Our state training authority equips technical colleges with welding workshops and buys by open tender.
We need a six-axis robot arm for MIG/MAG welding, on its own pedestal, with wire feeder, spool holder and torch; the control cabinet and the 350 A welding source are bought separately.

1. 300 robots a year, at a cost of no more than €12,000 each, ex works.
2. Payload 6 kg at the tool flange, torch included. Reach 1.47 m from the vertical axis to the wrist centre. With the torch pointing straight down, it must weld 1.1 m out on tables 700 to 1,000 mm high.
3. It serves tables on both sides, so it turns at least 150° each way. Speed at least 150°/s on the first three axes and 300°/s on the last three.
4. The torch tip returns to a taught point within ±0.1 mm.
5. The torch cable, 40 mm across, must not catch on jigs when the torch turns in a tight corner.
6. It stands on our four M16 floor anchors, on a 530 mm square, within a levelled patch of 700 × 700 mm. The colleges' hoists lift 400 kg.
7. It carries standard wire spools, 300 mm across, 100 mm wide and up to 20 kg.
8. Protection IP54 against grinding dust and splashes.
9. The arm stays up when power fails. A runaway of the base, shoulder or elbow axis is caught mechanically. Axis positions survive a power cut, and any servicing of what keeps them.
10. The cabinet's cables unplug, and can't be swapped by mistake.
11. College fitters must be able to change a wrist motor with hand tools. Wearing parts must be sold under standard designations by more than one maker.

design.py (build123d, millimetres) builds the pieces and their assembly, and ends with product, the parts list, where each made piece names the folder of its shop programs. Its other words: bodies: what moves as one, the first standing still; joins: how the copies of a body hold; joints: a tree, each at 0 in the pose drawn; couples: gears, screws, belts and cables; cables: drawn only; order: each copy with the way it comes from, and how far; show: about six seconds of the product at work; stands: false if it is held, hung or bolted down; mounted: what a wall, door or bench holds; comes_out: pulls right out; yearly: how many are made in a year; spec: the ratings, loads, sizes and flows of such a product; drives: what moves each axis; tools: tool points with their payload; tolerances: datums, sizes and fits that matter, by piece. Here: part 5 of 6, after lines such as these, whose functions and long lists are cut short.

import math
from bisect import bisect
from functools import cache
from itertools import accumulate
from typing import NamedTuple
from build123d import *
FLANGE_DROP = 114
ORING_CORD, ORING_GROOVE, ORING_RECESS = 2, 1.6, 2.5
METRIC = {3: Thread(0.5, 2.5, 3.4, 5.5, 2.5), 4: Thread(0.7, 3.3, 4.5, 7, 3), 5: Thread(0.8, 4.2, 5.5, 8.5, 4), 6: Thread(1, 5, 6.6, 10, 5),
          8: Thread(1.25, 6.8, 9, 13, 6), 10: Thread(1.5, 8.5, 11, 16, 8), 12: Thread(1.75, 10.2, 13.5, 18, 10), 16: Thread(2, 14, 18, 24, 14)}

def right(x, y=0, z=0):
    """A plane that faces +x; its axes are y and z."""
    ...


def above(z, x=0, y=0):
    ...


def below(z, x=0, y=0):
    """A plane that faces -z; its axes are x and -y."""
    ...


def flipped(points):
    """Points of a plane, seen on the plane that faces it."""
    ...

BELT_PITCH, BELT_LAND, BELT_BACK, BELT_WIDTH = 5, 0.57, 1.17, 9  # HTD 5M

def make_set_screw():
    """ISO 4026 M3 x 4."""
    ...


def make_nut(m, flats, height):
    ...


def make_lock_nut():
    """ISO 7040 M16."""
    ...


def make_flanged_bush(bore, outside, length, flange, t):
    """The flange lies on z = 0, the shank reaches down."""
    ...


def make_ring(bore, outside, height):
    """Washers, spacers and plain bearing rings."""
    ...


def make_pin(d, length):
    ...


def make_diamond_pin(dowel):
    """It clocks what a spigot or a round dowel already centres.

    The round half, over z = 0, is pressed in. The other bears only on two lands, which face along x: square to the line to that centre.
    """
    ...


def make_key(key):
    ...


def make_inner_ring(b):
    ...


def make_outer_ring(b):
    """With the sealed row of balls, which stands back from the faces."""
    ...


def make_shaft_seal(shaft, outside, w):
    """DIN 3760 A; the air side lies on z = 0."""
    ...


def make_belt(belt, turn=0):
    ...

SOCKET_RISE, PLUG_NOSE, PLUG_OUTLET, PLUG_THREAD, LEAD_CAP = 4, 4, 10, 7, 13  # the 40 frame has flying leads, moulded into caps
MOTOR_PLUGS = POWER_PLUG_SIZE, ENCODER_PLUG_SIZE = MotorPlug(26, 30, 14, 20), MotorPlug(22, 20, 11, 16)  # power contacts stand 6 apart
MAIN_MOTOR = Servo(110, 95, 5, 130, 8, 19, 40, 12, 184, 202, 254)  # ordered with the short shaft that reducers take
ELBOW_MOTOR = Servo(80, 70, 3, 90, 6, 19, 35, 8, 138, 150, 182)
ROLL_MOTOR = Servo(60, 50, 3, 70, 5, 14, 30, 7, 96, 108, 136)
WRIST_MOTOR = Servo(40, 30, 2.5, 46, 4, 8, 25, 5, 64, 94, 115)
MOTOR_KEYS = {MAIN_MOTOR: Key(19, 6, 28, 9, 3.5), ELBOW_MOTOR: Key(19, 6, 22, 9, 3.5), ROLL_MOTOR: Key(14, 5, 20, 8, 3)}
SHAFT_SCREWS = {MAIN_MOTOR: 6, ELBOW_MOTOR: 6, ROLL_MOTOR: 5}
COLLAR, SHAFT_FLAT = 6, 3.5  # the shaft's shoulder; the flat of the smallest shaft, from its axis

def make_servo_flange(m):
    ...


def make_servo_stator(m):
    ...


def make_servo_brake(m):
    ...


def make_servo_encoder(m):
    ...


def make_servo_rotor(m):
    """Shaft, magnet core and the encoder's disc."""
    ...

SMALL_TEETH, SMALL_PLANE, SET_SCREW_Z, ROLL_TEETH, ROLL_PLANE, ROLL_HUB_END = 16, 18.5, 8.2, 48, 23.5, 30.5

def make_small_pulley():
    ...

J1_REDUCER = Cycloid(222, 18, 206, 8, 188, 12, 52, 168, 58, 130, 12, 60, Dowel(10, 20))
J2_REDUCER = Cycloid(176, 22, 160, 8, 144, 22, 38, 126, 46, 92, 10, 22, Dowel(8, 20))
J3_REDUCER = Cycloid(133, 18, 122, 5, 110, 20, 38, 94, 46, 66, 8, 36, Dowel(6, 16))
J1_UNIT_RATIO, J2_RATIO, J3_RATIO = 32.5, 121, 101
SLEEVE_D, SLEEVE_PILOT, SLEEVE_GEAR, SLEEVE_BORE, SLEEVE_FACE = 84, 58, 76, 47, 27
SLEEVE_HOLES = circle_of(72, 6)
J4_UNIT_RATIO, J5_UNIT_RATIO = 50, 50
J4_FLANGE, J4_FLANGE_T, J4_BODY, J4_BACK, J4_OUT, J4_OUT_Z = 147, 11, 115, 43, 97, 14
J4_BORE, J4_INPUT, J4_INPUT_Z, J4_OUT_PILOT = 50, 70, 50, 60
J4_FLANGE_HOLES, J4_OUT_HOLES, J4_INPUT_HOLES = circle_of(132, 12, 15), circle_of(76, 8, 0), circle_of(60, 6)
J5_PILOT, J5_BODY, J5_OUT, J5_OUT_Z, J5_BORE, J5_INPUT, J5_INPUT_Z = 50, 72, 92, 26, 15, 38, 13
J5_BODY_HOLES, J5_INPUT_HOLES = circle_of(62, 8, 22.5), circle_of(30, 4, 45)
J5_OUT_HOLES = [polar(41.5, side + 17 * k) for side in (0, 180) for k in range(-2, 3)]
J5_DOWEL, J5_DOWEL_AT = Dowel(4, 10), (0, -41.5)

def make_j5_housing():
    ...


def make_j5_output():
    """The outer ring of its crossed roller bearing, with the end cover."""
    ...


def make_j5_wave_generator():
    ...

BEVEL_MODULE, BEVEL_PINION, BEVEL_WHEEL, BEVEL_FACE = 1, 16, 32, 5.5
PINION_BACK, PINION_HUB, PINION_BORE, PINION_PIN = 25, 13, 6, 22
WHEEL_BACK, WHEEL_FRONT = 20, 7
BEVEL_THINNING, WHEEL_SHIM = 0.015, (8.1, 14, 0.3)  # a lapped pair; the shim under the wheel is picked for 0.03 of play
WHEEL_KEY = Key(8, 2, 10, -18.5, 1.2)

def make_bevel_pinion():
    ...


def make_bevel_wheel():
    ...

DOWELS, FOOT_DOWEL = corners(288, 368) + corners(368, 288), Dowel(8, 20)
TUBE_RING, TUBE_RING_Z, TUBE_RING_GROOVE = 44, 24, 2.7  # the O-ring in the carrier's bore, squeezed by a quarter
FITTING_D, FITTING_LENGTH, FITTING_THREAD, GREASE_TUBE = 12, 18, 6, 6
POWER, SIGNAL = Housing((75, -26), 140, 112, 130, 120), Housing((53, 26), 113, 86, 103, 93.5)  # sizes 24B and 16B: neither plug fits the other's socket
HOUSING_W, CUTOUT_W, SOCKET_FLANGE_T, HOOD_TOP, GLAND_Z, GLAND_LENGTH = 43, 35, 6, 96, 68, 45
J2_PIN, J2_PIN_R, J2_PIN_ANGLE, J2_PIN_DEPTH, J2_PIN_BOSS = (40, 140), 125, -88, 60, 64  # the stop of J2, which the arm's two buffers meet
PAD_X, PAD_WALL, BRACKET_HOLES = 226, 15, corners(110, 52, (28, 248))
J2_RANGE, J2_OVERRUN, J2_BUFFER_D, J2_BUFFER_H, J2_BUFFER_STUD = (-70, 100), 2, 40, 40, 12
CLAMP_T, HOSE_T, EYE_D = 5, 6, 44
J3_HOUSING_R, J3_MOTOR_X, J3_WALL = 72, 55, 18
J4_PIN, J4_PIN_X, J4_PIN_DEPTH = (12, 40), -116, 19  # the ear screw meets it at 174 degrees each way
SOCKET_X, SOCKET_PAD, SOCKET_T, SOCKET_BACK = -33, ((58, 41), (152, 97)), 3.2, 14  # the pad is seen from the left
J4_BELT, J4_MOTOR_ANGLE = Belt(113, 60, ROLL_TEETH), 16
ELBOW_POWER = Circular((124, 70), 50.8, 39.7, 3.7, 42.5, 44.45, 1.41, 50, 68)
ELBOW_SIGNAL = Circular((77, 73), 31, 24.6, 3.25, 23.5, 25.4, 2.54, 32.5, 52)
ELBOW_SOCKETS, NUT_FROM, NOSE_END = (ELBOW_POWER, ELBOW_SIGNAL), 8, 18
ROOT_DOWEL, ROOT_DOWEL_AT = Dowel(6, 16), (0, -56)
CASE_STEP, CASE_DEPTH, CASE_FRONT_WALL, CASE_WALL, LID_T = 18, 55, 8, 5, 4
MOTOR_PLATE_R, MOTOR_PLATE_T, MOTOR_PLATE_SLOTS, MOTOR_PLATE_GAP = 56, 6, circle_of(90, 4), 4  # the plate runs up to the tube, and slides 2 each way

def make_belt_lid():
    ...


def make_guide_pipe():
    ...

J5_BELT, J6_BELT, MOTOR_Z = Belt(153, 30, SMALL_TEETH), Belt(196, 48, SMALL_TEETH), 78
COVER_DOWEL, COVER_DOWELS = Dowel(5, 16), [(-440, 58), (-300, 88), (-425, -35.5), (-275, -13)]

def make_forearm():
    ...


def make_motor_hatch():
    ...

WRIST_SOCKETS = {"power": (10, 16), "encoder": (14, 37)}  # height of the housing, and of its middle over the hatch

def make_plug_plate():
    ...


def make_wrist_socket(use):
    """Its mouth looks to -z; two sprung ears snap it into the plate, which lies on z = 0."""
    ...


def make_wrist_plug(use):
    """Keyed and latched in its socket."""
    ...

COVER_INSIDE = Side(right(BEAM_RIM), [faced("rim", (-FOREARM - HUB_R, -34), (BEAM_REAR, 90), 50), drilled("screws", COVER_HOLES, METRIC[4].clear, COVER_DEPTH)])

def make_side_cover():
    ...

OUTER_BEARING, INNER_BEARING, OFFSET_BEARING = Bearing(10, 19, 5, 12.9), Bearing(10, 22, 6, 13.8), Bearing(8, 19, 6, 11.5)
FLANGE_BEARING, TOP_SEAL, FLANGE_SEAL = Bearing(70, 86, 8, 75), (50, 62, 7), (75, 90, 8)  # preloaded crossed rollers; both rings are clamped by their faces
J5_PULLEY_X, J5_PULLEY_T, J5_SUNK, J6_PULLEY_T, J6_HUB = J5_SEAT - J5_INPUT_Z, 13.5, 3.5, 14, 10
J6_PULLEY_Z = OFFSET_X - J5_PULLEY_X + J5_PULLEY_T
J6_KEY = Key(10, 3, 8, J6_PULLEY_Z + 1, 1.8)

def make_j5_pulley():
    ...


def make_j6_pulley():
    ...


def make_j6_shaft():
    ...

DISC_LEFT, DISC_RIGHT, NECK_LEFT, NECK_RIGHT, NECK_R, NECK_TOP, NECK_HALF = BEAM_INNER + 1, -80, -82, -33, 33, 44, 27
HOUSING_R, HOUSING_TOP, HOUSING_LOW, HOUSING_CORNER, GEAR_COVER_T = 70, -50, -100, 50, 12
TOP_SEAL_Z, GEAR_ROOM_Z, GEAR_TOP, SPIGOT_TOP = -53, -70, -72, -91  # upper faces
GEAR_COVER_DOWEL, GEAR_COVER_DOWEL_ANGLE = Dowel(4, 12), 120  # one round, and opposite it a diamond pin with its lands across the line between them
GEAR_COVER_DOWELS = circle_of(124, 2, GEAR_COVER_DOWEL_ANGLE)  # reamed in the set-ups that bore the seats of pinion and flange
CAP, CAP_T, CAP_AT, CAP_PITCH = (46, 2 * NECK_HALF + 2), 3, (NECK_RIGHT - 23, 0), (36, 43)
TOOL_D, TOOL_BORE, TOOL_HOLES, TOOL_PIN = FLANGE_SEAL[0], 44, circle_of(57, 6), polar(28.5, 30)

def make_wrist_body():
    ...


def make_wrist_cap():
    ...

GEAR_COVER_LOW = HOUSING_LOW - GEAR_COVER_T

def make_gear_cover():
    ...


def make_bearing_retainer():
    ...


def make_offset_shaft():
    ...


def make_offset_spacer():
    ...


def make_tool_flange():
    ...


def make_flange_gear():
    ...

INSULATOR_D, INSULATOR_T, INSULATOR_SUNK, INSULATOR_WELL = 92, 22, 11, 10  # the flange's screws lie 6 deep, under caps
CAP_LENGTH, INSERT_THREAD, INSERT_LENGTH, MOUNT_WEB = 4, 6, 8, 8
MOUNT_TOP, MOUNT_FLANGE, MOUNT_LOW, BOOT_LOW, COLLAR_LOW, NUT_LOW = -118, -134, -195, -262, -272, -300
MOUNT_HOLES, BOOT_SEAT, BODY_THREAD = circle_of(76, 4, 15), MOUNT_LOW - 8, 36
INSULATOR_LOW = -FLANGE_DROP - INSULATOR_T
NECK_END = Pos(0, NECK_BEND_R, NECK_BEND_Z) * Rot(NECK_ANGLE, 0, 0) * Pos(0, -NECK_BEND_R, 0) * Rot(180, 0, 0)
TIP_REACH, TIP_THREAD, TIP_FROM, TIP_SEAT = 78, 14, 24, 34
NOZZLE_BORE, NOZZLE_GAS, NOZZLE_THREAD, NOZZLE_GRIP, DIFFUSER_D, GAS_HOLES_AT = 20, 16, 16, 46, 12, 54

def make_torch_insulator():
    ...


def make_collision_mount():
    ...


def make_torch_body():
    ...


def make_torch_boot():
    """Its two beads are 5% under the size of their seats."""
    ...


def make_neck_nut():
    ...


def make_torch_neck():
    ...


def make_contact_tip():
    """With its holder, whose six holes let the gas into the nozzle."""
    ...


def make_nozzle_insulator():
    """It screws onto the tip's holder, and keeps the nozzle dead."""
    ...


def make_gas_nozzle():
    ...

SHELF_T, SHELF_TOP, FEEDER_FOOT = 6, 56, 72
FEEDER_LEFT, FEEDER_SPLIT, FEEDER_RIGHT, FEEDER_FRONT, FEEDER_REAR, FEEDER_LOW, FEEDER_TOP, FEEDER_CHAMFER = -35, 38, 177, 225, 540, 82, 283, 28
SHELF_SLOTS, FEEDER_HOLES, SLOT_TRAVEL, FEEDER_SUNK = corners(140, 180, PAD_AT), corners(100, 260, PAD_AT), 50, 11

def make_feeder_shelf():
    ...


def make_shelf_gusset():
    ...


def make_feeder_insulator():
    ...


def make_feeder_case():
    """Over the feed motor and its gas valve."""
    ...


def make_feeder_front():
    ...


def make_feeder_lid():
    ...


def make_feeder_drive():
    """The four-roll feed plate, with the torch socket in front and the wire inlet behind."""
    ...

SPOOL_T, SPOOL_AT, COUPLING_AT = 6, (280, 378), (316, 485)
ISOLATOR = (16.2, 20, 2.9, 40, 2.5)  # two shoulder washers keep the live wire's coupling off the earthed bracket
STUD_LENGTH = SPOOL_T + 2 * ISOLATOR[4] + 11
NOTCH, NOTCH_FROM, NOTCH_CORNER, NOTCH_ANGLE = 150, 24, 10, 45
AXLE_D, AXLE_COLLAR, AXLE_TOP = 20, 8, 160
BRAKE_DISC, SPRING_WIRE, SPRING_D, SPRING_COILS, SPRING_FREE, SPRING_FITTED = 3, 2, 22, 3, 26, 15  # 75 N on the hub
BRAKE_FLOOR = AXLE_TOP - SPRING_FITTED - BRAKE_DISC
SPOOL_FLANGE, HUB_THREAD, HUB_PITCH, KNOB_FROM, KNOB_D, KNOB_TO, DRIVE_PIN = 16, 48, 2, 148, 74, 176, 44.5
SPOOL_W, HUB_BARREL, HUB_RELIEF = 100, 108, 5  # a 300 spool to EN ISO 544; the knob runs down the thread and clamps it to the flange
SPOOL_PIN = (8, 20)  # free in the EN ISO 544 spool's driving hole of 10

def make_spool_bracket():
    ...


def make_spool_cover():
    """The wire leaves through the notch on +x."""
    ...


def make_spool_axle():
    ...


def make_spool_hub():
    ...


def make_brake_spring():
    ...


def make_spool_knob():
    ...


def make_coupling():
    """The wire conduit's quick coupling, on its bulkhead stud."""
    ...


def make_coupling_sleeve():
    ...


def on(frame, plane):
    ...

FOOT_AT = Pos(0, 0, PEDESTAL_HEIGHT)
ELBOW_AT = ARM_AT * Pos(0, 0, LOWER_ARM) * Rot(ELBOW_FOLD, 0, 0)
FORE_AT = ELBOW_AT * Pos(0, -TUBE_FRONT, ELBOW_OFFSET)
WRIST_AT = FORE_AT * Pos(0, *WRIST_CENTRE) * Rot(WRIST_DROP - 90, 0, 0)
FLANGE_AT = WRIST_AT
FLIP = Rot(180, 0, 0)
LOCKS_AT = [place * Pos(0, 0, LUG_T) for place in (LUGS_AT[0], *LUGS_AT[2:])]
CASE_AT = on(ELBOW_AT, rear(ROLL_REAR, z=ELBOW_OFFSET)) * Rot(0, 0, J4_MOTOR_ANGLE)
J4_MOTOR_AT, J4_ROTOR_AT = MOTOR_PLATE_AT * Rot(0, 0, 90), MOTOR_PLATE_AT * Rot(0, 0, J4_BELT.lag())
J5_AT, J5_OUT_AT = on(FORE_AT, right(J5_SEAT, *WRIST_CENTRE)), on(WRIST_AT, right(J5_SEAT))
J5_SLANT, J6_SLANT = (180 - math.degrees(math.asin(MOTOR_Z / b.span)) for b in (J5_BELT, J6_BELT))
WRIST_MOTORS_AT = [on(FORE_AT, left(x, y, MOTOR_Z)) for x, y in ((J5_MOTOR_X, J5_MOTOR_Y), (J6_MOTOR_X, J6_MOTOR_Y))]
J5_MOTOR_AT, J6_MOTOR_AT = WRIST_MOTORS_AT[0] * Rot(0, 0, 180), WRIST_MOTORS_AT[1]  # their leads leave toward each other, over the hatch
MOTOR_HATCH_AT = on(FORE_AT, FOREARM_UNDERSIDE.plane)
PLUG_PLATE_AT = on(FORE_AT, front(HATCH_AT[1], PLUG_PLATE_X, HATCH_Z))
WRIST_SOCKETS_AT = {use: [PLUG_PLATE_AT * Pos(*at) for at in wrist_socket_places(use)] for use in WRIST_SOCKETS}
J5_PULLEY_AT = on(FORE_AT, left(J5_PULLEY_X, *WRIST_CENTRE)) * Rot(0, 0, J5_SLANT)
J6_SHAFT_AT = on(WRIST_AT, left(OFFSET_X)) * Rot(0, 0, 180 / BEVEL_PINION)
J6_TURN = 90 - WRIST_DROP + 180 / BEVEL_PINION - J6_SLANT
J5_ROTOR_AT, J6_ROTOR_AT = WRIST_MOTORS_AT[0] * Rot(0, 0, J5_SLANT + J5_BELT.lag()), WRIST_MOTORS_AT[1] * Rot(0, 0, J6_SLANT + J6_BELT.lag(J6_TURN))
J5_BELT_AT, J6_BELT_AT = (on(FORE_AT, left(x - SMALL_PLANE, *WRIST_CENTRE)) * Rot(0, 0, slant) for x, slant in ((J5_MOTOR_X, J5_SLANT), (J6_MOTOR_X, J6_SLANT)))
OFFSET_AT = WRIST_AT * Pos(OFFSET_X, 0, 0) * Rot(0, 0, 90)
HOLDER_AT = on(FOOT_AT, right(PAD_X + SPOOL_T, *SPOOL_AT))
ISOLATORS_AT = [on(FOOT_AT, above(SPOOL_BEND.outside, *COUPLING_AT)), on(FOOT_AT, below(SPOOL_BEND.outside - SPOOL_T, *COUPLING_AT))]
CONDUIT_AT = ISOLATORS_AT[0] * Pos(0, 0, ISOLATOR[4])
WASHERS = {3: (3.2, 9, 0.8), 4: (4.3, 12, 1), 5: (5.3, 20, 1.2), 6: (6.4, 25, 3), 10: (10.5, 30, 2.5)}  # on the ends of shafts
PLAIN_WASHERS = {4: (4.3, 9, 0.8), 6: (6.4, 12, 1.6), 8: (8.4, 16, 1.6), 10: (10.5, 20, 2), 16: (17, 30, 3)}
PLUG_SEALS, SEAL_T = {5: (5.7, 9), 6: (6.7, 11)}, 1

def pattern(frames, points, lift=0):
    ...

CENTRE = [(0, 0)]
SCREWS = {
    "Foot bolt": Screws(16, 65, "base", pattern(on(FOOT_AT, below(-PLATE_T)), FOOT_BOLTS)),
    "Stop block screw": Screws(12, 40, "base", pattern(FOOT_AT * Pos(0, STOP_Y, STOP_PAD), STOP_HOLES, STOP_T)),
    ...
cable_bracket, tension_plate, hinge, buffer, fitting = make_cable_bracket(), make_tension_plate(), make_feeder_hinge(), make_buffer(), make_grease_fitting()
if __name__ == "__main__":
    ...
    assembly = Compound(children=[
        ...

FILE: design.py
        J4_ROTOR_AT * Pos(0, 0, ROLL_HUB_END) * make_ring(*WASHERS[5]),  # J4 rotor washer-1
        CASE_AT * Pos(0, 0, ROLL_PLANE - MOTOR_PLATE_T) * make_belt(J4_BELT),  # J4 belt-1
        CASE_AT * Pos(0, 0, CASE_DEPTH) * make_belt_lid(),  # Belt lid-1
        CASE_AT * Pos(0, 0, CASE_DEPTH + LID_T) * make_guide_pipe(),  # Guide pipe-1
        # J5
        FORE_AT * make_forearm(),  # Forearm-1
        *SCREWS["Root screw"].under_heads(*PLAIN_WASHERS[8]),  # Root washer
        FORE_AT * make_side_cover(),  # Side cover-1
        *[place * COVER_DOWEL.pin() for place in pattern(on(FORE_AT, COVER_INSIDE.plane), COVER_DOWELS)],  # Side cover dowel
        MOTOR_HATCH_AT * make_motor_hatch(),  # Motor hatch-1
        PLUG_PLATE_AT * make_plug_plate(),  # Plug plate-1
        *[place * make_wrist_socket("power") for place in WRIST_SOCKETS_AT["power"]],  # Wrist power socket
        *[place * make_wrist_plug("power") for place in WRIST_SOCKETS_AT["power"]],  # Wrist power plug
        *[place * make_wrist_socket("encoder") for place in WRIST_SOCKETS_AT["encoder"]],  # Wrist encoder socket
        *[place * make_wrist_plug("encoder") for place in WRIST_SOCKETS_AT["encoder"]],  # Wrist encoder plug
        J5_OUT_AT * Pos(*J5_DOWEL_AT, J5_OUT_Z) * make_diamond_pin(J5_DOWEL),  # J5 dowel-1
        J5_AT * make_j5_housing(),  # J5 gear housing-1
        J5_OUT_AT * make_j5_output(),  # J5 gear output-1
        J5_AT * Rot(0, 0, -J5_SLANT) * make_j5_wave_generator(),  # J5 wave generator-1
        J5_PULLEY_AT * make_j5_pulley(),  # J5 pulley-1
        *[place * tension_plate for place in WRIST_MOTORS_AT],  # Tension plate
        *[place * make_servo_flange(WRIST_MOTOR) for place in (J5_MOTOR_AT, J6_MOTOR_AT)],  # Wrist motor flange
        *[place * make_servo_stator(WRIST_MOTOR) for place in (J5_MOTOR_AT, J6_MOTOR_AT)],  # Wrist motor stator
        *[place * make_servo_brake(WRIST_MOTOR) for place in (J5_MOTOR_AT, J6_MOTOR_AT)],  # Wrist motor brake
        *[place * make_servo_encoder(WRIST_MOTOR) for place in (J5_MOTOR_AT, J6_MOTOR_AT)],  # Wrist motor encoder
        *[place * make_servo_rotor(WRIST_MOTOR) for place in (J5_ROTOR_AT, J6_ROTOR_AT)],  # Wrist motor rotor
        *[place * make_small_pulley() for place in (J5_ROTOR_AT, J6_ROTOR_AT)],  # Wrist motor pulley
        *[on(place, right(SHAFT_FLAT, z=SET_SCREW_Z)) * Pos(0, 0, 4) * make_set_screw() for place in (J5_ROTOR_AT, J6_ROTOR_AT)],  # Pulley set screw
        J5_BELT_AT * make_belt(J5_BELT),  # J5 belt-1
        # J6
        J6_BELT_AT * make_belt(J6_BELT, J6_TURN),  # J6 belt-1
        J6_SHAFT_AT * make_j6_shaft(),  # J6 shaft-1
        J6_SHAFT_AT * Pos(0, 0, J6_PULLEY_Z) * make_j6_pulley(),  # J6 pulley-1
        J6_SHAFT_AT * make_key(J6_KEY),  # J6 pulley key-1
        J6_SHAFT_AT * Pos(0, 0, J6_PULLEY_Z + J6_HUB) * make_ring(*WASHERS[4]),  # J6 pulley washer-1
        J6_SHAFT_AT * Pos(0, 0, J6_PULLEY_Z - OUTER_BEARING.width) * make_outer_ring(OUTER_BEARING),  # Pulley bearing outer ring-1
        J6_SHAFT_AT * Pos(0, 0, J6_PULLEY_Z - OUTER_BEARING.width) * make_inner_ring(OUTER_BEARING),  # Pulley bearing inner ring-1
        J6_SHAFT_AT * Pos(0, 0, PINION_BACK) * make_outer_ring(INNER_BEARING),  # Bevel bearing outer ring-1
        J6_SHAFT_AT * Pos(0, 0, PINION_BACK) * make_inner_ring(INNER_BEARING),  # Bevel bearing inner ring-1
        J6_SHAFT_AT * FLIP * make_bevel_pinion(),  # Bevel pinion-1
        on(J6_SHAFT_AT, right(-6, z=PINION_PIN)) * make_pin(2, 12),  # Bevel pin-1
        WRIST_AT * make_wrist_body(),  # Wrist body-1
        WRIST_AT * Pos(*CAP_AT, NECK_TOP) * make_wrist_cap(),  # Wrist cap-1
        OFFSET_AT * make_offset_shaft(),  # Offset shaft-1
        OFFSET_AT * make_offset_spacer(),  # Offset spacer-1
        OFFSET_AT * make_bevel_wheel(),  # Bevel wheel-1
        OFFSET_AT * Pos(0, 0, -WHEEL_BACK) * make_ring(*WHEEL_SHIM),  # Bevel shim-1
        OFFSET_AT * make_key(WHEEL_KEY),  # Bevel wheel key-1
        OFFSET_AT * Pos(0, 0, -WHEEL_FRONT) * make_ring(*WASHERS[3]),  # Bevel wheel washer-1
        *[OFFSET_AT * Pos(0, 0, z) * make_outer_ring(OFFSET_BEARING) for z in (-WHEEL_BACK - OFFSET_BEARING.width, GEAR_ROOM_Z)],  # Offset bearing outer ring
        *[OFFSET_AT * Pos(0, 0, z) * make_inner_ring(OFFSET_BEARING) for z in (-WHEEL_BACK - OFFSET_BEARING.width, GEAR_ROOM_Z)],  # Offset bearing inner ring
        FLANGE_AT * make_tool_flange(),  # Tool flange-1
        FLANGE_AT * make_flange_gear(),  # Flange gear-1
        on(WRIST_AT, below(TOP_SEAL_Z)) * make_shaft_seal(*TOP_SEAL),  # Top seal-1
        on(WRIST_AT, below(SPIGOT_TOP)) * make_outer_ring(FLANGE_BEARING),  # Flange bearing outer ring-1
        on(WRIST_AT, below(SPIGOT_TOP)) * make_inner_ring(FLANGE_BEARING),  # Flange bearing inner ring-1
        WRIST_AT * Pos(0, 0, SPIGOT_TOP) * make_bearing_retainer(),  # Bearing retainer-1
        WRIST_AT * Pos(0, 0, GEAR_COVER_LOW + 1) * make_shaft_seal(*FLANGE_SEAL),  # Flange seal-1
        WRIST_AT * make_gear_cover(),  # Gear cover-1
        WRIST_AT * Pos(*GEAR_COVER_DOWELS[0], HOUSING_LOW) * GEAR_COVER_DOWEL.pin(),  # Gear cover dowel-1
        WRIST_AT * Pos(*GEAR_COVER_DOWELS[1], HOUSING_LOW) * Rot(0, 0, GEAR_COVER_DOWEL_ANGLE - 90) * make_diamond_pin(GEAR_COVER_DOWEL),  # Gear cover diamond pin-1
        # Torch
        FLANGE_AT * Pos(*TOOL_PIN, -FLANGE_DROP - 6) * make_pin(4, 12),  # Tool dowel-1
        FLANGE_AT * make_torch_insulator(),  # Torch insulator-1
        *SCREWS["Insulator screw"].under_heads(*PLAIN_WASHERS[4]),  # Insulator washer
        *[place * make_pin(INSULATOR_WELL + 1.4, CAP_LENGTH) for place in pattern(FLANGE_AT, flipped(TOOL_HOLES), INSULATOR_LOW + 0.5)],  # Insulator cap
        *[place * make_ring(4, INSERT_THREAD, INSERT_LENGTH) for place in pattern(FLANGE_AT, MOUNT_HOLES, INSULATOR_LOW + 0.5)],  # Insulator insert
        FLANGE_AT * make_collision_mount(),  # Collision mount-1
        FLANGE_AT * make_torch_body(),  # Torch body-1
        FLANGE_AT * make_torch_boot(),  # Torch boot-1
        FLANGE_AT * make_neck_nut(),  # Neck nut-1
        FLANGE_AT * make_torch_neck(),  # Torch neck-1
        FLANGE_AT * NECK_END * make_contact_tip(),  # Contact tip-1
        FLANGE_AT * NECK_END * make_nozzle_insulator(),  # Nozzle insulator-1
        FLANGE_AT * NECK_END * make_gas_nozzle(),  # Gas nozzle-1
        # Feeder
        on(ELBOW_AT, right(J3_MOTOR_X)) * make_shelf_gusset(),  # Shelf gusset-1
        ELBOW_AT * Pos(0, 0, SHELF_TOP - SHELF_T) * make_feeder_shelf(),  # Feeder shelf-1
        ELBOW_AT * make_feeder_insulator(),  # Feeder insulator-1
        *SCREWS["Feeder screw"].under_heads(*PLAIN_WASHERS[6]),  # Feeder washer
        *SCREWS["Shelf screw"].under_heads(*PLAIN_WASHERS[6]),  # Shelf washer
        ELBOW_AT * make_feeder_case(),  # Feeder case-1
        ELBOW_AT * make_feeder_front(),  # Feeder front-1
        ELBOW_AT * make_feeder_lid(),  # Feeder lid-1
        ELBOW_AT * make_feeder_drive(),  # Feeder drive-1
        *[ELBOW_AT * Pos(FEEDER_SPLIT, y, FEEDER_TOP) * hinge for y in (FEEDER_FRONT + 45, FEEDER_REAR - 45)],  # Feeder hinge
        # Spool holder
        on(FOOT_AT, right(PAD_X)) * make_spool_bracket(),  # Spool bracket-1
        HOLDER_AT * Rot(0, 0, NOTCH_ANGLE) * make_spool_cover(),  # Spool cover-1
        HOLDER_AT * make_spool_axle(),  # Spool axle-1
        HOLDER_AT * Pos(0, 0, -SPOOL_T) * FLIP * make_lock_nut(),  # Axle nut-1
        HOLDER_AT * make_spool_hub(),  # Spool hub-1
        HOLDER_AT * Pos(0, -DRIVE_PIN, AXLE_COLLAR) * make_pin(*SPOOL_PIN),  # Spool pin-1
        HOLDER_AT * Pos(0, 0, BRAKE_FLOOR) * make_ring(*PLAIN_WASHERS[16]),  # Brake disc-1
        HOLDER_AT * Pos(0, 0, BRAKE_FLOOR + BRAKE_DISC) * make_brake_spring(),  # Brake spring-1
        HOLDER_AT * Pos(0, 0, AXLE_TOP) * make_ring(*WASHERS[10]),  # Brake washer-1
        HOLDER_AT * make_spool_knob(),  # Spool knob-1
        CONDUIT_AT * make_coupling(),  # Conduit coupling-1
        CONDUIT_AT * make_coupling_sleeve(),  # Coupling sleeve-1
        *[place * make_flanged_bush(*ISOLATOR) for place in ISOLATORS_AT],  # Coupling isolator
        ISOLATORS_AT[1] * Pos(0, 0, ISOLATOR[4]) * make_nut(16, 24, 8),  # Coupling nut-1
        # Screws
        *[seal for plug in ("J1 grease", "J2 grease", "J3 grease", "J1 outlet", "Hub outlet") for seal in SCREWS[f"{plug} plug"].under_heads(*PLUG_SEALS[6], SEAL_T)],  # Plug seal
        *SCREWS["Wrist grease plug"].under_heads(*PLUG_SEALS[5], SEAL_T),  # Wrist plug seal
        *SCREWS["Foot bolt"].copies(),  # Foot bolt
        *SCREWS["Stop block screw"].copies(),  # Stop block screw
        *SCREWS["J1 outlet plug"].copies(),  # J1 outlet plug
        *SCREWS["J1 carrier screw"].copies(),  # J1 carrier screw
        *SCREWS["Centre tube screw"].copies(),  # Centre tube screw
        *SCREWS["Connector plate screw"].copies(),  # Connector plate screw
        *SCREWS["Socket screw"].copies(),  # Socket screw
        *SCREWS["Board screw"].copies(),  # Board screw
        *SCREWS["Battery lid screw"].copies(),  # Battery lid screw
        *SCREWS["Bottom cover screw"].copies(),  # Bottom cover screw
        *SCREWS["Base earth screw"].copies(),  # Base earth screw
        *SCREWS["Earth screw"].copies(),  # Earth screw
        *SCREWS["Turret earth screw"].copies(),  # Turret earth screw
        *SCREWS["Elbow earth screw"].copies(),  # Elbow earth screw
        *SCREWS["Forearm earth screw"].copies(),  # Forearm earth screw
        *SCREWS["Arm earth screw"].copies(),  # Arm earth screw
        *SCREWS["J1 case screw"].copies(),  # J1 case screw
        *SCREWS["Stop screw"].copies(),  # Stop screw
        *SCREWS["Centre gear screw"].copies(),  # Centre gear screw
        *SCREWS["Pinion screw"].copies(),  # Pinion screw
        *SCREWS["J2 input screw"].copies(),  # J2 input screw
        *SCREWS["J3 input screw"].copies(),  # J3 input screw
        *SCREWS["J1 motor screw"].copies(),  # J1 motor screw
        *SCREWS["J1 grease plug"].copies(),  # J1 grease plug
        *SCREWS["Junction box screw"].copies(),  # Junction box screw
        *SCREWS["Harness clip screw"].copies(),  # Harness clip screw
        *SCREWS["Hose bracket screw"].copies(),  # Hose bracket screw
        *SCREWS["J2 case screw"].copies(),  # J2 case screw
        *SCREWS["J2 motor screw"].copies(),  # J2 motor screw
        *SCREWS["J2 grease plug"].copies(),  # J2 grease plug
        *SCREWS["Spool bracket screw"].copies(),  # Spool bracket screw
        *SCREWS["Brake screw"].copies(),  # Brake screw
        *SCREWS["J2 carrier screw"].copies(),  # J2 carrier screw
        *SCREWS["J3 carrier screw"].copies(),  # J3 carrier screw
        *SCREWS["Hub outlet plug"].copies(),  # Hub outlet plug
        *SCREWS["Arm clip screw"].copies(),  # Arm clip screw
        *SCREWS["Cable bracket screw"].copies(),  # Cable bracket screw
        *SCREWS["J3 case screw"].copies(),  # J3 case screw
        *SCREWS["J3 motor screw"].copies(),  # J3 motor screw
        *SCREWS["J3 grease plug"].copies(),  # J3 grease plug
        *SCREWS["Gland plate screw"].copies(),  # Gland plate screw
        *SCREWS["Elbow socket screw"].copies(),  # Elbow socket screw
        *SCREWS["Power plug screw"].copies(),  # Power plug screw
        *SCREWS["Encoder plug screw"].copies(),  # Encoder plug screw
        *SCREWS["J4 housing screw"].copies(),  # J4 housing screw
        *SCREWS["Belt case screw"].copies(),  # Belt case screw
        *SCREWS["J4 motor screw"].copies(),  # J4 motor screw
        *SCREWS["Belt case plug"].copies(),  # Belt case plug
        *SCREWS["Motor plate screw"].copies(),  # Motor plate screw
        *SCREWS["Belt lid screw"].copies(),  # Belt lid screw
        *SCREWS["Guide pipe screw"].copies(),  # Guide pipe screw
        *SCREWS["Gusset screw"].copies(),  # Gusset screw
        *SCREWS["Feeder screw"].copies(),  # Feeder screw
        *SCREWS["Shelf screw"].copies(),  # Shelf screw
        *SCREWS["J4 pulley screw"].copies(),  # J4 pulley screw
        *SCREWS["J4 rotor screw"].copies(),  # J4 rotor screw
        *SCREWS["J4 shaft screw"].copies(),  # J4 shaft screw
        *SCREWS["Root screw"].copies(),  # Root screw
        *SCREWS["Ear screw"].copies(),  # Ear screw
        *SCREWS["J5 housing screw"].copies(),  # J5 housing screw
        *SCREWS["J5 motor screw"].copies(),  # J5 motor screw
        *SCREWS["J6 motor screw"].copies(),  # J6 motor screw
        *SCREWS["Tension screw"].copies(),  # Tension screw
        *SCREWS["Hatch screw"].copies(),  # Hatch screw
        *SCREWS["Side cover screw"].copies(),  # Side cover screw
        *SCREWS["J5 pulley screw"].copies(),  # J5 pulley screw
        *SCREWS["J6 pulley screw"].copies(),  # J6 pulley screw
        *SCREWS["Bevel wheel screw"].copies(),  # Bevel wheel screw
        *SCREWS["J5 output screw"].copies(),  # J5 output screw
        *SCREWS["Wrist cap screw"].copies(),  # Wrist cap screw
        *SCREWS["Gear cover screw"].copies(),  # Gear cover screw
        *SCREWS["Wrist grease plug"].copies(),  # Wrist grease plug
        *SCREWS["Retainer screw"].copies(),  # Retainer screw
        *SCREWS["Flange gear screw"].copies(),  # Flange gear screw
        *SCREWS["Insulator screw"].copies(),  # Insulator screw
        *SCREWS["Mount screw"].copies(),  # Mount screw
    ])


# ---------------------------------------------------------------- Product
YELLOW, BLACK, PRIMER, MOTOR_BLACK, BLUE = "#f7b406 paint", "#1b1b1d paint", "#5d4a46 paint", "#161618 paint", "#2b4c92 paint"
STEEL, IRON, DUCTILE, GEAR_STEEL = "mild steel S235", "cast iron", "ductile iron", "case-hardening steel 16MnCr5"
CAST_ALU, ALU, TEMPERED = "aluminium A356", "aluminium 6061-T6", "alloy steel 42CrMo4"
STRONG_STEEL, ACETAL, LAMINATE = "structural steel S355", "acetal (POM)", "phenolic laminate"


def listed(v):
    return [round(c, 4) + 0.0 for c in v]


def spot(frame, x=0, y=0, z=0):
    return listed((frame * Pos(x, y, z)).position)


def heading(frame, x=0, y=0, z=1):
    return listed(((frame * Pos(x, y, z)).position - frame.position).normalized())


def thread(m, start, end, male=False, pitch=None):
    return {"male": male, "d": m, "pitch": pitch or METRIC[m].pitch, "from": listed(start), "to": listed(end)}


def threads(plane, points, m, depth):
    return [thread(m, plane.from_local_coords((x, y, 0)), plane.from_local_coords((x, y, -depth))) for x, y in points]


def bought(name, finish="steel", material="steel", grams=None, threads=None):
    return {"bought": name, "finish": finish, "material": material, **({"grams": grams} if grams else {}), **({"threads": threads} if threads else {})}

def servo(prefix, m, name, grams):
    end = threads(above(m.shaft_l), CENTRE, SHAFT_SCREWS[m], 14) if m in SHAFT_SCREWS else None
    power, signal = (threads(s, plug.holes, 3, PLUG_THREAD) if m in (ELBOW_MOTOR, ROLL_MOTOR) else None for s, plug in zip(m.sockets, MOTOR_PLUGS))
    return {f"{prefix} flange": bought(name, "aluminium" if m == MAIN_MOTOR else MOTOR_BLACK, "aluminium", round(0.07 * grams)),
            f"{prefix} stator": bought(name, MOTOR_BLACK, grams=round(0.5 * grams), threads=power),
            f"{prefix} brake": bought(name, "aluminium" if m in (ELBOW_MOTOR, ROLL_MOTOR) else MOTOR_BLACK, grams=round(0.15 * grams)),
            f"{prefix} encoder": bought(name, MOTOR_BLACK, "aluminium", round(0.06 * grams), signal),
            f"{prefix} rotor": bought(name, grams=round(0.22 * grams), threads=end)}


def cycloid(prefix, r, name, grams, finish="steel"):
    return {f"{prefix} case": bought(name, finish, grams=round(0.4 * grams)),
            f"{prefix} carrier": bought(name, finish, grams=round(0.6 * grams), threads=threads(above(r.out_z), r.out_holes, r.out_screw, r.out_thread))}


def bearing(prefix, name, grams=None):
    return {f"{prefix} {ring} ring": bought(name, grams=grams / 2) if grams else {"bought": name} for ring in ("outer", "inner")}


def rubber(name, grams):
    return bought(name, "black rubber", "rubber NBR", grams)


def key(k):
    return bought(f"parallel key DIN6885 A {k.width} x {k.width} x {k.length}", material="steel C45", grams=round(0.0075 * k.width ** 2 * k.length, 1))


def washer(m):
    return bought(f"shaft end washer M{m}, {WASHERS[m][1]} x {WASHERS[m][2]}", "zinc steel")


def belt(b):
    return bought(f"timing belt HTD {b.teeth * BELT_PITCH}-5M-{BELT_WIDTH}", "black rubber", "rubber CR", round(0.17 * b.teeth))


# The A356 castings are solution treated and aged to T6 before they are machined
MADE = {
    "Floor plate": (STEEL, PRIMER), "Pedestal pipe": (STEEL, PRIMER), "Top plate": (STEEL, PRIMER),
    "Base": (IRON, YELLOW), "Stop block": (STEEL, "blackened steel"), "Centre tube": ("steel C45", "steel"),
    "Bottom cover": (STEEL, BLACK), "Connector plate": (STEEL, YELLOW), "Battery lid": (STEEL, YELLOW), "Battery board": ("FR4", "green plastic"),
    "Centre gear": (GEAR_STEEL, "steel"), "J1 pinion": (GEAR_STEEL, "steel"), "Turret": (DUCTILE, YELLOW), "Hose bracket": (STRONG_STEEL, BLACK),
    "Lower arm": (CAST_ALU, YELLOW), "Cable bracket": (STEEL, BLACK),
    "Elbow housing": (CAST_ALU, YELLOW), "Gland plate": (STEEL, BLACK), "J4 shaft": ("steel C45", "steel"), "Belt case": (CAST_ALU, YELLOW),
    "J4 pulley": (ALU, "aluminium"), "Motor plate": (STEEL, YELLOW), "Belt lid": (STEEL, YELLOW), "Guide pipe": (ACETAL, "black plastic"),
    "Forearm": (CAST_ALU, YELLOW), "Side cover": (CAST_ALU, YELLOW), "Motor hatch": (STEEL, YELLOW), "Plug plate": (STEEL, YELLOW),
    "Tension plate": (STEEL, "zinc steel"), "J5 pulley": (ALU, "aluminium"), "J6 pulley": (ALU, "aluminium"), "J6 shaft": (TEMPERED, "steel"),
    "Wrist body": (CAST_ALU, YELLOW), "Wrist cap": (STEEL, YELLOW), "Gear cover": (ALU, YELLOW), "Bearing retainer": (STEEL, "blackened steel"),
    "Offset shaft": (TEMPERED, "steel"), "Offset spacer": ("steel C45", "steel"), "Tool flange": (TEMPERED, "steel"), "Flange gear": (TEMPERED, "steel"),
    "Torch insulator": (LAMINATE, "black plastic"),
    "Shelf gusset": (STEEL, BLACK), "Feeder shelf": (STEEL, BLACK), "Feeder insulator": (LAMINATE, "#8e2226 plastic"),
    "Spool bracket": (STRONG_STEEL, BLACK), "Spool cover": ("PC", "clear"), "Spool axle": ("free-cutting steel 11SMnPb30", "zinc steel"),
    "Spool hub": (ACETAL, "black plastic"), "Spool knob": (ACETAL, "black plastic"), "Brake spring": ("spring steel", "steel"),
}
PLANNED_THREADS = {"Spool hub": [thread(HUB_THREAD, (0, 0, KNOB_TO - 4), (0, 0, HUB_BARREL + HUB_RELIEF), True, HUB_PITCH)],
                   "Spool knob": [thread(HUB_THREAD, (0, 0, KNOB_FROM), (0, 0, KNOB_TO), False, HUB_PITCH)]}
SERVO_SIZES = "110 frame 220 V 1.8 kW 6 Nm", "80 frame 220 V 750 W 2.4 Nm", "60 frame 220 V 400 W 1.27 Nm", "40 frame 220 V 100 W 0.32 Nm, top speed 5000 rpm,"
MAIN_SERVO, ELBOW_SERVO, ROLL_SERVO, WRIST_SERVO = (f"AC servo motor {size} with 24 V brake and absolute encoder" for size in SERVO_SIZES)
J1_UNIT = f"hollow cycloidal reducer 490 Nm {J1_UNIT_RATIO}:1"
J2_UNIT, J3_UNIT = f"cycloidal reducer 600 Nm {J2_RATIO}:1", f"cycloidal reducer 245 Nm {J3_RATIO}:1"
J4_UNIT, J5_UNIT = f"hollow strain wave gear size 32 {J4_UNIT_RATIO}:1", f"hollow strain wave gear size 20 {J5_UNIT_RATIO}:1"
MOUNT, NECK = "hollow-wrist torch mount 350 A with collision switch", "MIG torch neck 22 degrees with union nut and contact tip M8 x 30"
FEEDER, COUPLING = "robot MIG feeder 24 V 90 W, four rolls, with gas valve", "conduit quick coupling M16"
POWER_CONNECTOR = "heavy-duty connector 24B, 46 poles, 16 A: socket and latched plug"
SIGNAL_CONNECTOR = "heavy-duty connector 16B, 40 poles, 10 A: socket and latched plug"
NOZZLE = f"MIG gas nozzle, bore {NOZZLE_GAS}, with bonded insulator M{NOZZLE_THREAD} x 1"
INLINE = {"power": "in-line connector, 6 poles, 600 V, 9.5 A: panel socket and keyed, latched plug",
          "encoder": "in-line connector, 9 poles, 600 V: panel socket and keyed, latched plug"}
POWER_CIRCULAR, SIGNAL_CIRCULAR = "MIL-DTL-5015 28-21, 37 poles, 500 V, 13 A", "MIL-DTL-38999 III 15-35, 37 poles, screened"
BOUGHT = {
    **servo("Main motor", MAIN_MOTOR, MAIN_SERVO, 7800), **servo("J3 motor", ELBOW_MOTOR, ELBOW_SERVO, 3600), **servo("J4 motor", ROLL_MOTOR, ROLL_SERVO, 1700),
    **servo("Wrist motor", WRIST_MOTOR, WRIST_SERVO, 720),
    "Main power plug": bought(MAIN_SERVO, "chrome", "zinc", 110), "J1 encoder plug": bought(MAIN_SERVO, "chrome", "zinc", 70),
    "J2 encoder plug": bought(MAIN_SERVO, "chrome", "zinc", 60),
    "Motor power plug": bought("flat servo motor plug IP67, keyed, 6 poles, 250 V, 15 A", "black plastic", "PA6", 16),
    "Motor encoder plug": bought("flat servo encoder plug IP67, keyed, 7 poles, 30 V", "black plastic", "PA6", 8),
    **{f"Wrist {use} {half}": bought(name, "white plastic", "pa66", 3) for use, name in INLINE.items() for half in ("socket", "plug")},
    "Main motor key": key(MOTOR_KEYS[MAIN_MOTOR]), "J3 motor key": key(MOTOR_KEYS[ELBOW_MOTOR]), "J4 motor key": key(MOTOR_KEYS[ROLL_MOTOR]),
    "J6 pulley key": key(J6_KEY), "Bevel wheel key": key(WHEEL_KEY),
    **cycloid("J1 reducer", J1_REDUCER, J1_UNIT, 13600),
    "J1 reducer sleeve": bought(J1_UNIT, grams=1000, threads=threads(below(-SLEEVE_FACE), SLEEVE_HOLES, 5, 11)),
    **cycloid("J2 reducer", J2_REDUCER, J2_UNIT, 8400, YELLOW), "J2 reducer input gear": bought(J2_UNIT, grams=400),
    **cycloid("J3 reducer", J3_REDUCER, J3_UNIT, 4700, YELLOW), "J3 reducer input gear": bought(J3_UNIT, grams=400),
    "J4 gear housing": bought(J4_UNIT, grams=2500), "J4 gear output": bought(J4_UNIT, grams=660, threads=threads(above(J4_OUT_Z), J4_OUT_HOLES, 5, 10)),
    "J4 wave generator": bought(J4_UNIT, grams=300, threads=threads(below(-J4_INPUT_Z), J4_INPUT_HOLES, 4, J4_INPUT_Z - J4_BACK - 0.2)),
    "J5 gear housing": bought(J5_UNIT, grams=500, threads=threads(below(0), J5_BODY_HOLES, 4, 10)),
    "J5 gear output": bought(J5_UNIT, grams=480, threads=threads(above(J5_OUT_Z), J5_OUT_HOLES, 4, 10)),
    "J5 wave generator": bought(J5_UNIT, grams=110, threads=threads(below(-J5_INPUT_Z), J5_INPUT_HOLES, 3, 7)),
    "J4 belt": belt(J4_BELT), "J5 belt": belt(J5_BELT), "J6 belt": belt(J6_BELT),
    "J4 motor pulley": bought(f"timing pulley {ROLL_TEETH}-5M-9, bore 14 with keyway", "aluminium", "aluminium", 170),
    "Wrist motor pulley": bought(f"timing pulley {SMALL_TEETH}-5M-9, bore 8", "aluminium", "aluminium", 18,
                                 [thread(3, (8.5, 0, SET_SCREW_Z), (4, 0, SET_SCREW_Z))]),
    "Pulley set screw": {"bought": "ISO4026 M3x4"},
    "Bevel pinion": bought(f"hardened and lapped bevel gear module 1, {BEVEL_PINION} teeth", grams=11),
    "Bevel wheel": bought(f"hardened and lapped bevel gear module 1, {BEVEL_WHEEL} teeth", grams=30),
    "Bevel shim": bought("shim ring 8 x 14 x 0.3, DIN 988", grams=0.25),
    **bearing("J4 bearing", "thin section ball bearing 61820 100 x 125 x 13", 310),
    **bearing("Flange bearing", "crossed roller bearing RA7008 70 x 86 x 8, preloaded", 100),
    **bearing("Pulley bearing", "BEARING 6800"), **bearing("Bevel bearing", "BEARING 6900"), **bearing("Offset bearing", "BEARING 698"),
    "Centre tube seal": rubber("shaft seal 45 x 62 x 8", 18), "J4 seal": rubber("shaft seal 100 x 130 x 12", 85),
    "Top seal": rubber("shaft seal 50 x 62 x 7", 12), "Flange seal": rubber("shaft seal 75 x 90 x 8", 24),
    **{name: {"bought": f"ORING {d}x{ORING_CORD}"}
       for name, d in (("J1 O-ring", J1_REDUCER.body), ("J2 O-ring", J2_REDUCER.body), ("J3 O-ring", J3_REDUCER.body), ("Main motor O-ring", MAIN_MOTOR.o_ring),
                       ("J3 motor O-ring", ELBOW_MOTOR.o_ring), ("Centre tube O-ring", TUBE_RING))},
    "Plug seal": bought("bonded seal M6, 6.7 x 11 x 1, nitrile, 400 bar", "zinc steel", grams=0.35),
    "Wrist plug seal": bought("bonded seal M5, 5.7 x 9 x 1, nitrile, 400 bar", "zinc steel", grams=0.25),
    "J2 carrier washer": {"bought": "ISO7089 M10"}, "J3 carrier washer": {"bought": "ISO7089 M8"}, "Shelf washer": {"bought": "ISO7089 M6"},
    "Root washer": {"bought": "ISO7089 M8", "finish": YELLOW}, "Insulator washer": {"bought": "ISO7089 M4"},
    **{name: {"bought": "ISO2338 {}x{}".format(*pin)}
       for name, pin in (("Foot dowel", FOOT_DOWEL), ("J2 stop pin", J2_PIN), ("J4 stop pin", J4_PIN),
                         ("Side cover dowel", COVER_DOWEL), ("Gear cover dowel", GEAR_COVER_DOWEL))},
    **{name: bought("diamond locating pin {} x {}, straight, shank p6, hardened and ground".format(*pin))
       for name, pin in (("J1 dowel", J1_REDUCER.dowel), ("J2 dowel", J2_REDUCER.dowel), ("J3 dowel", J3_REDUCER.dowel),
                         ("Root dowel", ROOT_DOWEL), ("J5 dowel", J5_DOWEL), ("Gear cover diamond pin", GEAR_COVER_DOWEL))},
    "Blanking plug": bought("threaded blanking plug M6, polyethylene", "#8e2226 plastic", "HDPE", 0.3, [thread(6, (0, 0, 0), (0, 0, -5), True)]),
    "Insulator cap": bought("silicone blanking plug for a 10 hole, 4 long", "black rubber", "silicone"),
    "Insulator insert": bought("threaded insert M4 in M6 x 8", threads=[thread(INSERT_THREAD, (0, 0, 0), (0, 0, INSERT_LENGTH), True),
                                                                       thread(4, (0, 0, 0), (0, 0, INSERT_LENGTH))]),
    "Coupling isolator": bought("insulating shoulder washer M16, shoulder 20, flange 40 x 2.5, nylon", "black plastic", "pa66"),
    "Tube bush": bought("flanged plastic bush 35 x 39 x 16", "black plastic", ACETAL),
    "Grease fitting": bought("push-in fitting M6 for a 6 tube", "chrome", "brass", 9, [thread(6, (0, 0, 0), (0, 0, -FITTING_THREAD), True)]),
    "Clip spacer": bought("round spacer M6 x 15, bore 6.4, outside 16", "zinc steel"),
    "Foot washer": {"bought": "ISO7089 M16"}, "Foot nut": {"bought": "ISO4032 M16", "finish": "zinc steel"}, "Axle nut": {"bought": "ISO7040 M16"},
    "Coupling nut": {"bought": "ISO4035 M16"}, "Brake disc": {"bought": "ISO7089 M16"},
    "Feeder washer": {"bought": "ISO7089 M6"}, "Earth nut": {"bought": "ISO4032 M5"},
    "Earth lug": bought("crimp ring terminal M5, 4-6 mm2", "tin", "copper, tinned", 1.4),
    "Earth lock washer": bought("spring lock washer M5, DIN 127 B", "zinc steel", grams=0.4),
    "Pinion washer": washer(6), "J4 rotor washer": washer(5), "J6 pulley washer": washer(4), "Bevel wheel washer": washer(3), "Brake washer": washer(10),
    "Bevel pin": bought("grooved pin 2 x 12, full-length grooves, ISO 8740, 2.84 kN", grams=0.3), "Tool dowel": {"bought": "ISO2338 4x12"},
    "Spool pin": bought("grooved pin 8 x 20, half-length taper grooves, ISO 8745", "zinc steel", grams=8),
    "Board spacer": bought("round spacer M3 x 5, bore 3.2, outside 6, nylon", "white plastic", "PA6"),
    "Base socket": bought(POWER_CONNECTOR, "grey paint", "aluminium", 320, threads(below(0), POWER.holes, 4, SOCKET_FLANGE_T)),
    "Cable hood": bought(POWER_CONNECTOR, "aluminium", "aluminium", 420),
    "Signal socket": bought(SIGNAL_CONNECTOR, "grey paint", "aluminium", 260, threads(below(0), SIGNAL.holes, 4, SOCKET_FLANGE_T)),
    "Signal hood": bought(SIGNAL_CONNECTOR, "aluminium", "aluminium", 340),
    "Junction box": bought("harness junction box IP65 with lid, seven glands and coded plugs, 25 A", YELLOW, "aluminium", 760),
    **{name: bought(f"{what} {kind}", "chrome", "aluminium", grams, [thread(c.thread, (0, 0, NOSE_END), (0, 0, start), male, c.lead)])
       for c, kind, names, masses in ((ELBOW_POWER, POWER_CIRCULAR, ("Elbow connector", "Harness power plug"), (80, 140)),
                                      (ELBOW_SIGNAL, SIGNAL_CIRCULAR, ("Elbow signal connector", "Harness signal plug"), (25, 50)))
       for name, grams, what, start, male in zip(names, masses, ("flanged socket", "plug with cable clamp"), (SOCKET_T + 2, NUT_FROM), (True, False))},
    "Harness clip": bought("cushioned P-clip 32, M6", "zinc steel", grams=26),
    "Cable tie": bought("cable tie 4.8 x 200, nylon, 220 N", "white plastic", "pa66", 1.45),
    "Lead clamp": rubber("split cable clamp plug for an 18 bore, four holes of 4.5", 3),
    "Trunk clamp": rubber("split cable sealing plug IP65 for a 39 bore, holes 17, 15 and 4", 20),
    "Grommet": rubber("split cable entry insert IP65 with strain relief, hole 25, four leads of 6", 7),
    **{name: rubber("rubber edge strip 2.5 thick, cut to length", grams)
       for name, grams in (("Turret liner", 14), ("Lower window liner", 8), ("Upper window liner", 8))},
    **{name: rubber(f"cable entry ring, hole {EYE_D}, bore {EYE_D - 6}, for a plate of {t}", 9)
       for name, t in (("Hose grommet", HOSE_T), ("Bracket grommet", CLAMP_T))},
    "Buffer": {**rubber("rubber buffer 20 x 12 with M6 stud", 12), "threads": [thread(6, (0, 0, 0), (0, 0, -10), True)]},
    "J2 buffer": bought("polyurethane buffer 40 x 40, 92 Shore A, with steel face and M8 stud, 250 J, 28 kN", "black rubber", "TPU", 130,
                        [thread(8, (0, 0, 0), (0, 0, -J2_BUFFER_STUD), True)]),
    "Collision mount": bought(MOUNT, "aluminium", "aluminium", 1500),
    "Torch body": bought(MOUNT, "brass", "brass", 260, [thread(BODY_THREAD, (0, 0, COLLAR_LOW), (0, 0, NUT_LOW + 8), True, 1.5)]),
    "Torch boot": rubber("rubber boot for the torch mount", 110),
    "Neck nut": bought(NECK, "chrome", "brass", 190, [thread(BODY_THREAD, (0, 0, COLLAR_LOW - 2), (0, 0, NUT_LOW + 4), False, 1.5)]),
    "Torch neck": bought(NECK, "brass", "brass", 420, [thread(TIP_THREAD, spot(NECK_END, z=TIP_SEAT), spot(NECK_END, z=TIP_FROM - 2), False, 1)]),
    "Contact tip": bought(NECK, "copper", "copper", 45, [thread(TIP_THREAD, (0, 0, TIP_SEAT), (0, 0, TIP_FROM), True, 1),
                                                         thread(NOZZLE_THREAD, (0, 0, NOZZLE_GRIP), (0, 0, TIP_SEAT), True, 1)]),
    "Nozzle insulator": bought(NOZZLE, "#7a4a32 plastic", LAMINATE, 3, [thread(NOZZLE_THREAD, (0, 0, TIP_SEAT), (0, 0, NOZZLE_GRIP + 2), False, 1)]),
    "Gas nozzle": bought(NOZZLE, "copper", "copper", 68),
    "Feeder case": bought(FEEDER, BLUE, grams=3900, threads=threads(below(FEEDER_FOOT), flipped(FEEDER_HOLES), 6, 12)),
    "Feeder front": bought(FEEDER, "#41434e paint", grams=300),
    "Feeder lid": bought(FEEDER, "#1650b4 paint", grams=450), "Feeder drive": bought(FEEDER, "dark grey paint", "aluminium", 1900),
    "Feeder hinge": bought(FEEDER, "black plastic", "PA6", 25),
    "Conduit coupling": bought(COUPLING, "chrome", "brass", 150, [thread(16, (0, 0, 0), (0, 0, -STUD_LENGTH), True)]),
    "Coupling sleeve": bought(COUPLING, "brass", "brass", 90),
    **{name: {"bought": f"ISO4762 M{s.m}x{s.length}"} for name, s in SCREWS.items()},
}
for name in ("J2 case screw", "Root screw", "J5 output screw", "Wrist grease plug", "Wrist cap screw", "Motor plate screw",
             "Belt case plug", "Side cover screw", "Hatch screw"):  # painted with their links
    BOUGHT[name]["finish"] = YELLOW
for name in ("J2 stop pin", "Ear screw"):
    BOUGHT[name]["finish"] = "blackened steel"


def one(*names):
    return [name if name[-1].isdigit() and "-" in name[-3:] or name[0] == "@" else f"{name}-1" for name in names]


def each(name, count=None):
    return [f"{name}-{k + 1}" for k in range(count or len(SCREWS[name].places))]


def motor(prefix, k=1):
    return [f"{prefix} {part}-{k}" for part in ("flange", "stator", "brake", "encoder")]


def rings(prefix, k=1):
    return [f"{prefix} outer ring-{k}", f"{prefix} inner ring-{k}"]


def plugs(k):
    return [f"Motor power plug-{k}", f"Motor encoder plug-{k}"]


WRIST_CONNECTORS = [f"Wrist {use} {half}-{k}" for use in WRIST_SOCKETS for k in (1, 2) for half in ("socket", "plug")]
FEEDER_PARTS = one("Feeder case", "Feeder front", "Feeder lid", "Feeder drive", "Feeder hinge-1", "Feeder hinge-2")
GEAR_COVER_PINS = ("Gear cover dowel", "Gear cover diamond pin")
BODIES = {
    "base": one("Floor plate", "Base", "J1 reducer carrier"),
    "turret": one("Turret", "J1 reducer case", "J1 O-ring", "Centre tube seal", *motor("Main motor"), *motor("Main motor", 2), *each("Main power plug", 2),
                  "J1 encoder plug", "J2 encoder plug", *each("Main motor O-ring", 2), "Junction box", "Hose bracket", "J2 reducer case", "J2 O-ring",
                  "Spool bracket", "Spool cover", "Spool axle", "Axle nut", "Brake disc", "Brake spring", "Brake washer", "Conduit coupling", "Coupling sleeve",
                  "Coupling nut", "Earth lug-3", "Earth lock washer-2", "Harness clip", "Cable tie", "Hose grommet", *each("Plug seal", 4), "Clip spacer",
                  "Turret liner", "J2 stop pin", *each("Coupling isolator", 2)),
    "J1 sleeve": one("J1 reducer sleeve", "Centre gear"),
    "J1 rotor": one("Main motor rotor-1", "Main motor key-1", "J1 pinion", "Pinion washer"),
    "J2 rotor": one("Main motor rotor-2", "Main motor key-2", "J2 reducer input gear"),
    "spool hub": one("Spool hub", "Spool pin"),
    "spool knob": one("Spool knob"),
    "lower arm": one("Lower arm", "J2 reducer carrier", "J3 reducer carrier", *each("Buffer", 2), *each("Cable bracket", 2), *each("Bracket grommet", 2),
                     *each("J2 carrier washer", 8), *each("J3 carrier washer", 8), "J2 dowel", "J3 dowel", "Plug seal-8", "Plug seal-9", "Harness clip-2",
                     "Harness clip-3", "Lower window liner", "Upper window liner", "Earth lug-6", "Earth lock washer-5", *each("J2 buffer", 2)),
    "elbow": one("Elbow housing", "J3 reducer case", "J3 O-ring", *motor("J3 motor"), "J3 motor O-ring", "Gland plate", "Grommet", "Elbow connector",
                 "J4 gear housing", "J4 bearing outer ring", "J4 seal", "Belt case", "Motor plate", *motor("J4 motor"), "J4 belt", "Belt lid", "Guide pipe",
                 "Shelf gusset", "Feeder shelf", "Feeder insulator", *each("Feeder washer", 4), *each("Shelf washer", 4), *FEEDER_PARTS, "Plug seal-5",
                 "Plug seal-6", "Earth lug-4", "Earth lock washer-3", "J4 stop pin", *plugs(1), *plugs(2), *each("Blanking plug", 2),
                 "Elbow signal connector", "Harness power plug", "Harness signal plug"),
    "J3 rotor": one("J3 motor rotor", "J3 motor key", "J3 reducer input gear"),
    "J4 input": one("J4 wave generator", "J4 pulley"),
    "J4 rotor": one("J4 motor rotor", "J4 motor key", "J4 motor pulley", "J4 rotor washer"),
    "forearm": one("Forearm", "J4 gear output", "J4 shaft", "Lead clamp", "J4 bearing inner ring", "Side cover", "J5 gear housing", *each("Tension plate", 2),
                   *motor("Wrist motor"), *motor("Wrist motor", 2), "J5 belt", "J6 belt", "Earth lug-5", "Earth lock washer-4", "Root dowel",
                   *each("Root washer", 6), "Motor hatch", "Plug plate", *WRIST_CONNECTORS, *each("Side cover dowel", 4)),
    "J5 input": one("J5 wave generator", "J5 pulley", "Pulley bearing outer ring"),
    "J5 rotor": one("Wrist motor rotor-1", "Wrist motor pulley-1", "Pulley set screw-1"),
    "J6 rotor": one("Wrist motor rotor-2", "Wrist motor pulley-2", "Pulley set screw-2"),
    "wrist": one("Wrist body", "J5 gear output", "Wrist cap", "Gear cover", "Bevel bearing outer ring", *each("Offset bearing outer ring", 2), "Top seal",
                 "Flange bearing outer ring", "Bearing retainer", "Flange seal", *each("Wrist plug seal", 2), "J5 dowel", *GEAR_COVER_PINS),
    "J6 shaft": one("J6 shaft", "J6 pulley", "J6 pulley key", "J6 pulley washer", "Pulley bearing inner ring", "Bevel bearing inner ring", "Bevel pinion",
                    "Bevel pin"),
    "offset shaft": one("Offset shaft", "Offset spacer", "Bevel shim", "Bevel wheel", "Bevel wheel key", "Bevel wheel washer",
                        *each("Offset bearing inner ring", 2)),
    "flange": one("Tool flange", "Flange bearing inner ring", "Tool dowel", "Torch insulator", "Collision mount", "Torch body",
                  "Torch boot", "Neck nut", "Torch neck", "Contact tip", "Nozzle insulator", "Gas nozzle", "Flange gear", *each("Insulator washer", 6),
                  *each("Insulator cap", 6), *each("Insulator insert", 4)),
}
for name, screws in SCREWS.items():
    BODIES[screws.body] += each(name)


def hinge(name, on_body, moves, frame, axis=(0, 0, 1), **more):
    return {"name": name, "type": "hinge", "on": on_body, "moves": moves, "at": spot(frame), "axis": heading(frame, *axis), **more}


def couple(follows, drive, between, **how):
    return {"follows": follows, "drive": drive, "between": one(*between), **how}


def put(frame, way, travel, *names):
    """They come from `way`, in the frame's axes."""
    return {"put": one(*names), "from": heading(frame, *way), "travel": travel}


def start(*names):
    return {"put": one(*names)}


def led(frame, moves, *names):
    """Their way out, move by move."""
    return {"put": one(*names), "path": [listed(Vector(spot(frame, *move)) - frame.position) for move in moves]}


def screwed(name, travel=0):
    s = SCREWS[name]
    return put(s.places[0], Z, travel or s.length + 5, *each(name))


def washered(name, *washers):
    """Screws that go in after their washers or seals."""
    return put(SCREWS[name].places[0], Z, 10, *washers), screwed(name)


def earthed(k, screw):
    return put(LOCKS_AT[k], Z, 20, f"Earth lug-{k + 2}"), *washered(screw, f"Earth lock washer-{k + 1}")


def group(name, *steps):
    return {"group": name, "steps": list(steps)}


def cable(d, finish, *legs):
    """Each leg is a body, its frame and points in that frame."""
    stops = [(body, Vector(spot(frame, *p))) for body, frame, *points in legs for p in points]
    ways = [(stops[min(k + 1, len(stops) - 1)][1] - p).normalized() if k == 0 else (p - stops[k - 1][1]).normalized() if k == len(stops) - 1
            else ((stops[k + 1][1] - p).normalized() + (p - stops[k - 1][1]).normalized()).normalized() for k, (_, p) in enumerate(stops)]
    return {"d": d, "finish": finish, "through": [[body, listed(p), listed(way)] for (body, p), way in zip(stops, ways)]}


X, Y, Z, NX, NY, NZ = (1, 0, 0), (0, 1, 0), (0, 0, 1), (-1, 0, 0), (0, -1, 0), (0, 0, -1)
# The two cable plugs of the base and the four of the wrist motors go in with their sockets, though they are plugged in last
# A belt is endless: with its motor slid in, it is hooked over the small pulley, pushed onto the large one's open side and tensioned in the slots
# The reducers' carriers and all covers, lids and plates that shut a room are bedded in liquid gasket, which isn't drawn
# The leads of J3 to J6 are laid with their crimp contacts bare, which are then clicked into their housings. The wrist leads are drawn through the J4 shaft
# and coiled on its waist before it goes in, and are plugged to the motors' flying leads in the open, under the hatch
ORDER = [
    group("J1 reducer", start("J1 reducer case", "J1 reducer carrier", "J1 reducer sleeve"), put(FOOT_AT, Z, 20, "Centre gear"), screwed("Centre gear screw"),
          put(FOOT_AT, Z, 60, "J1 O-ring")),
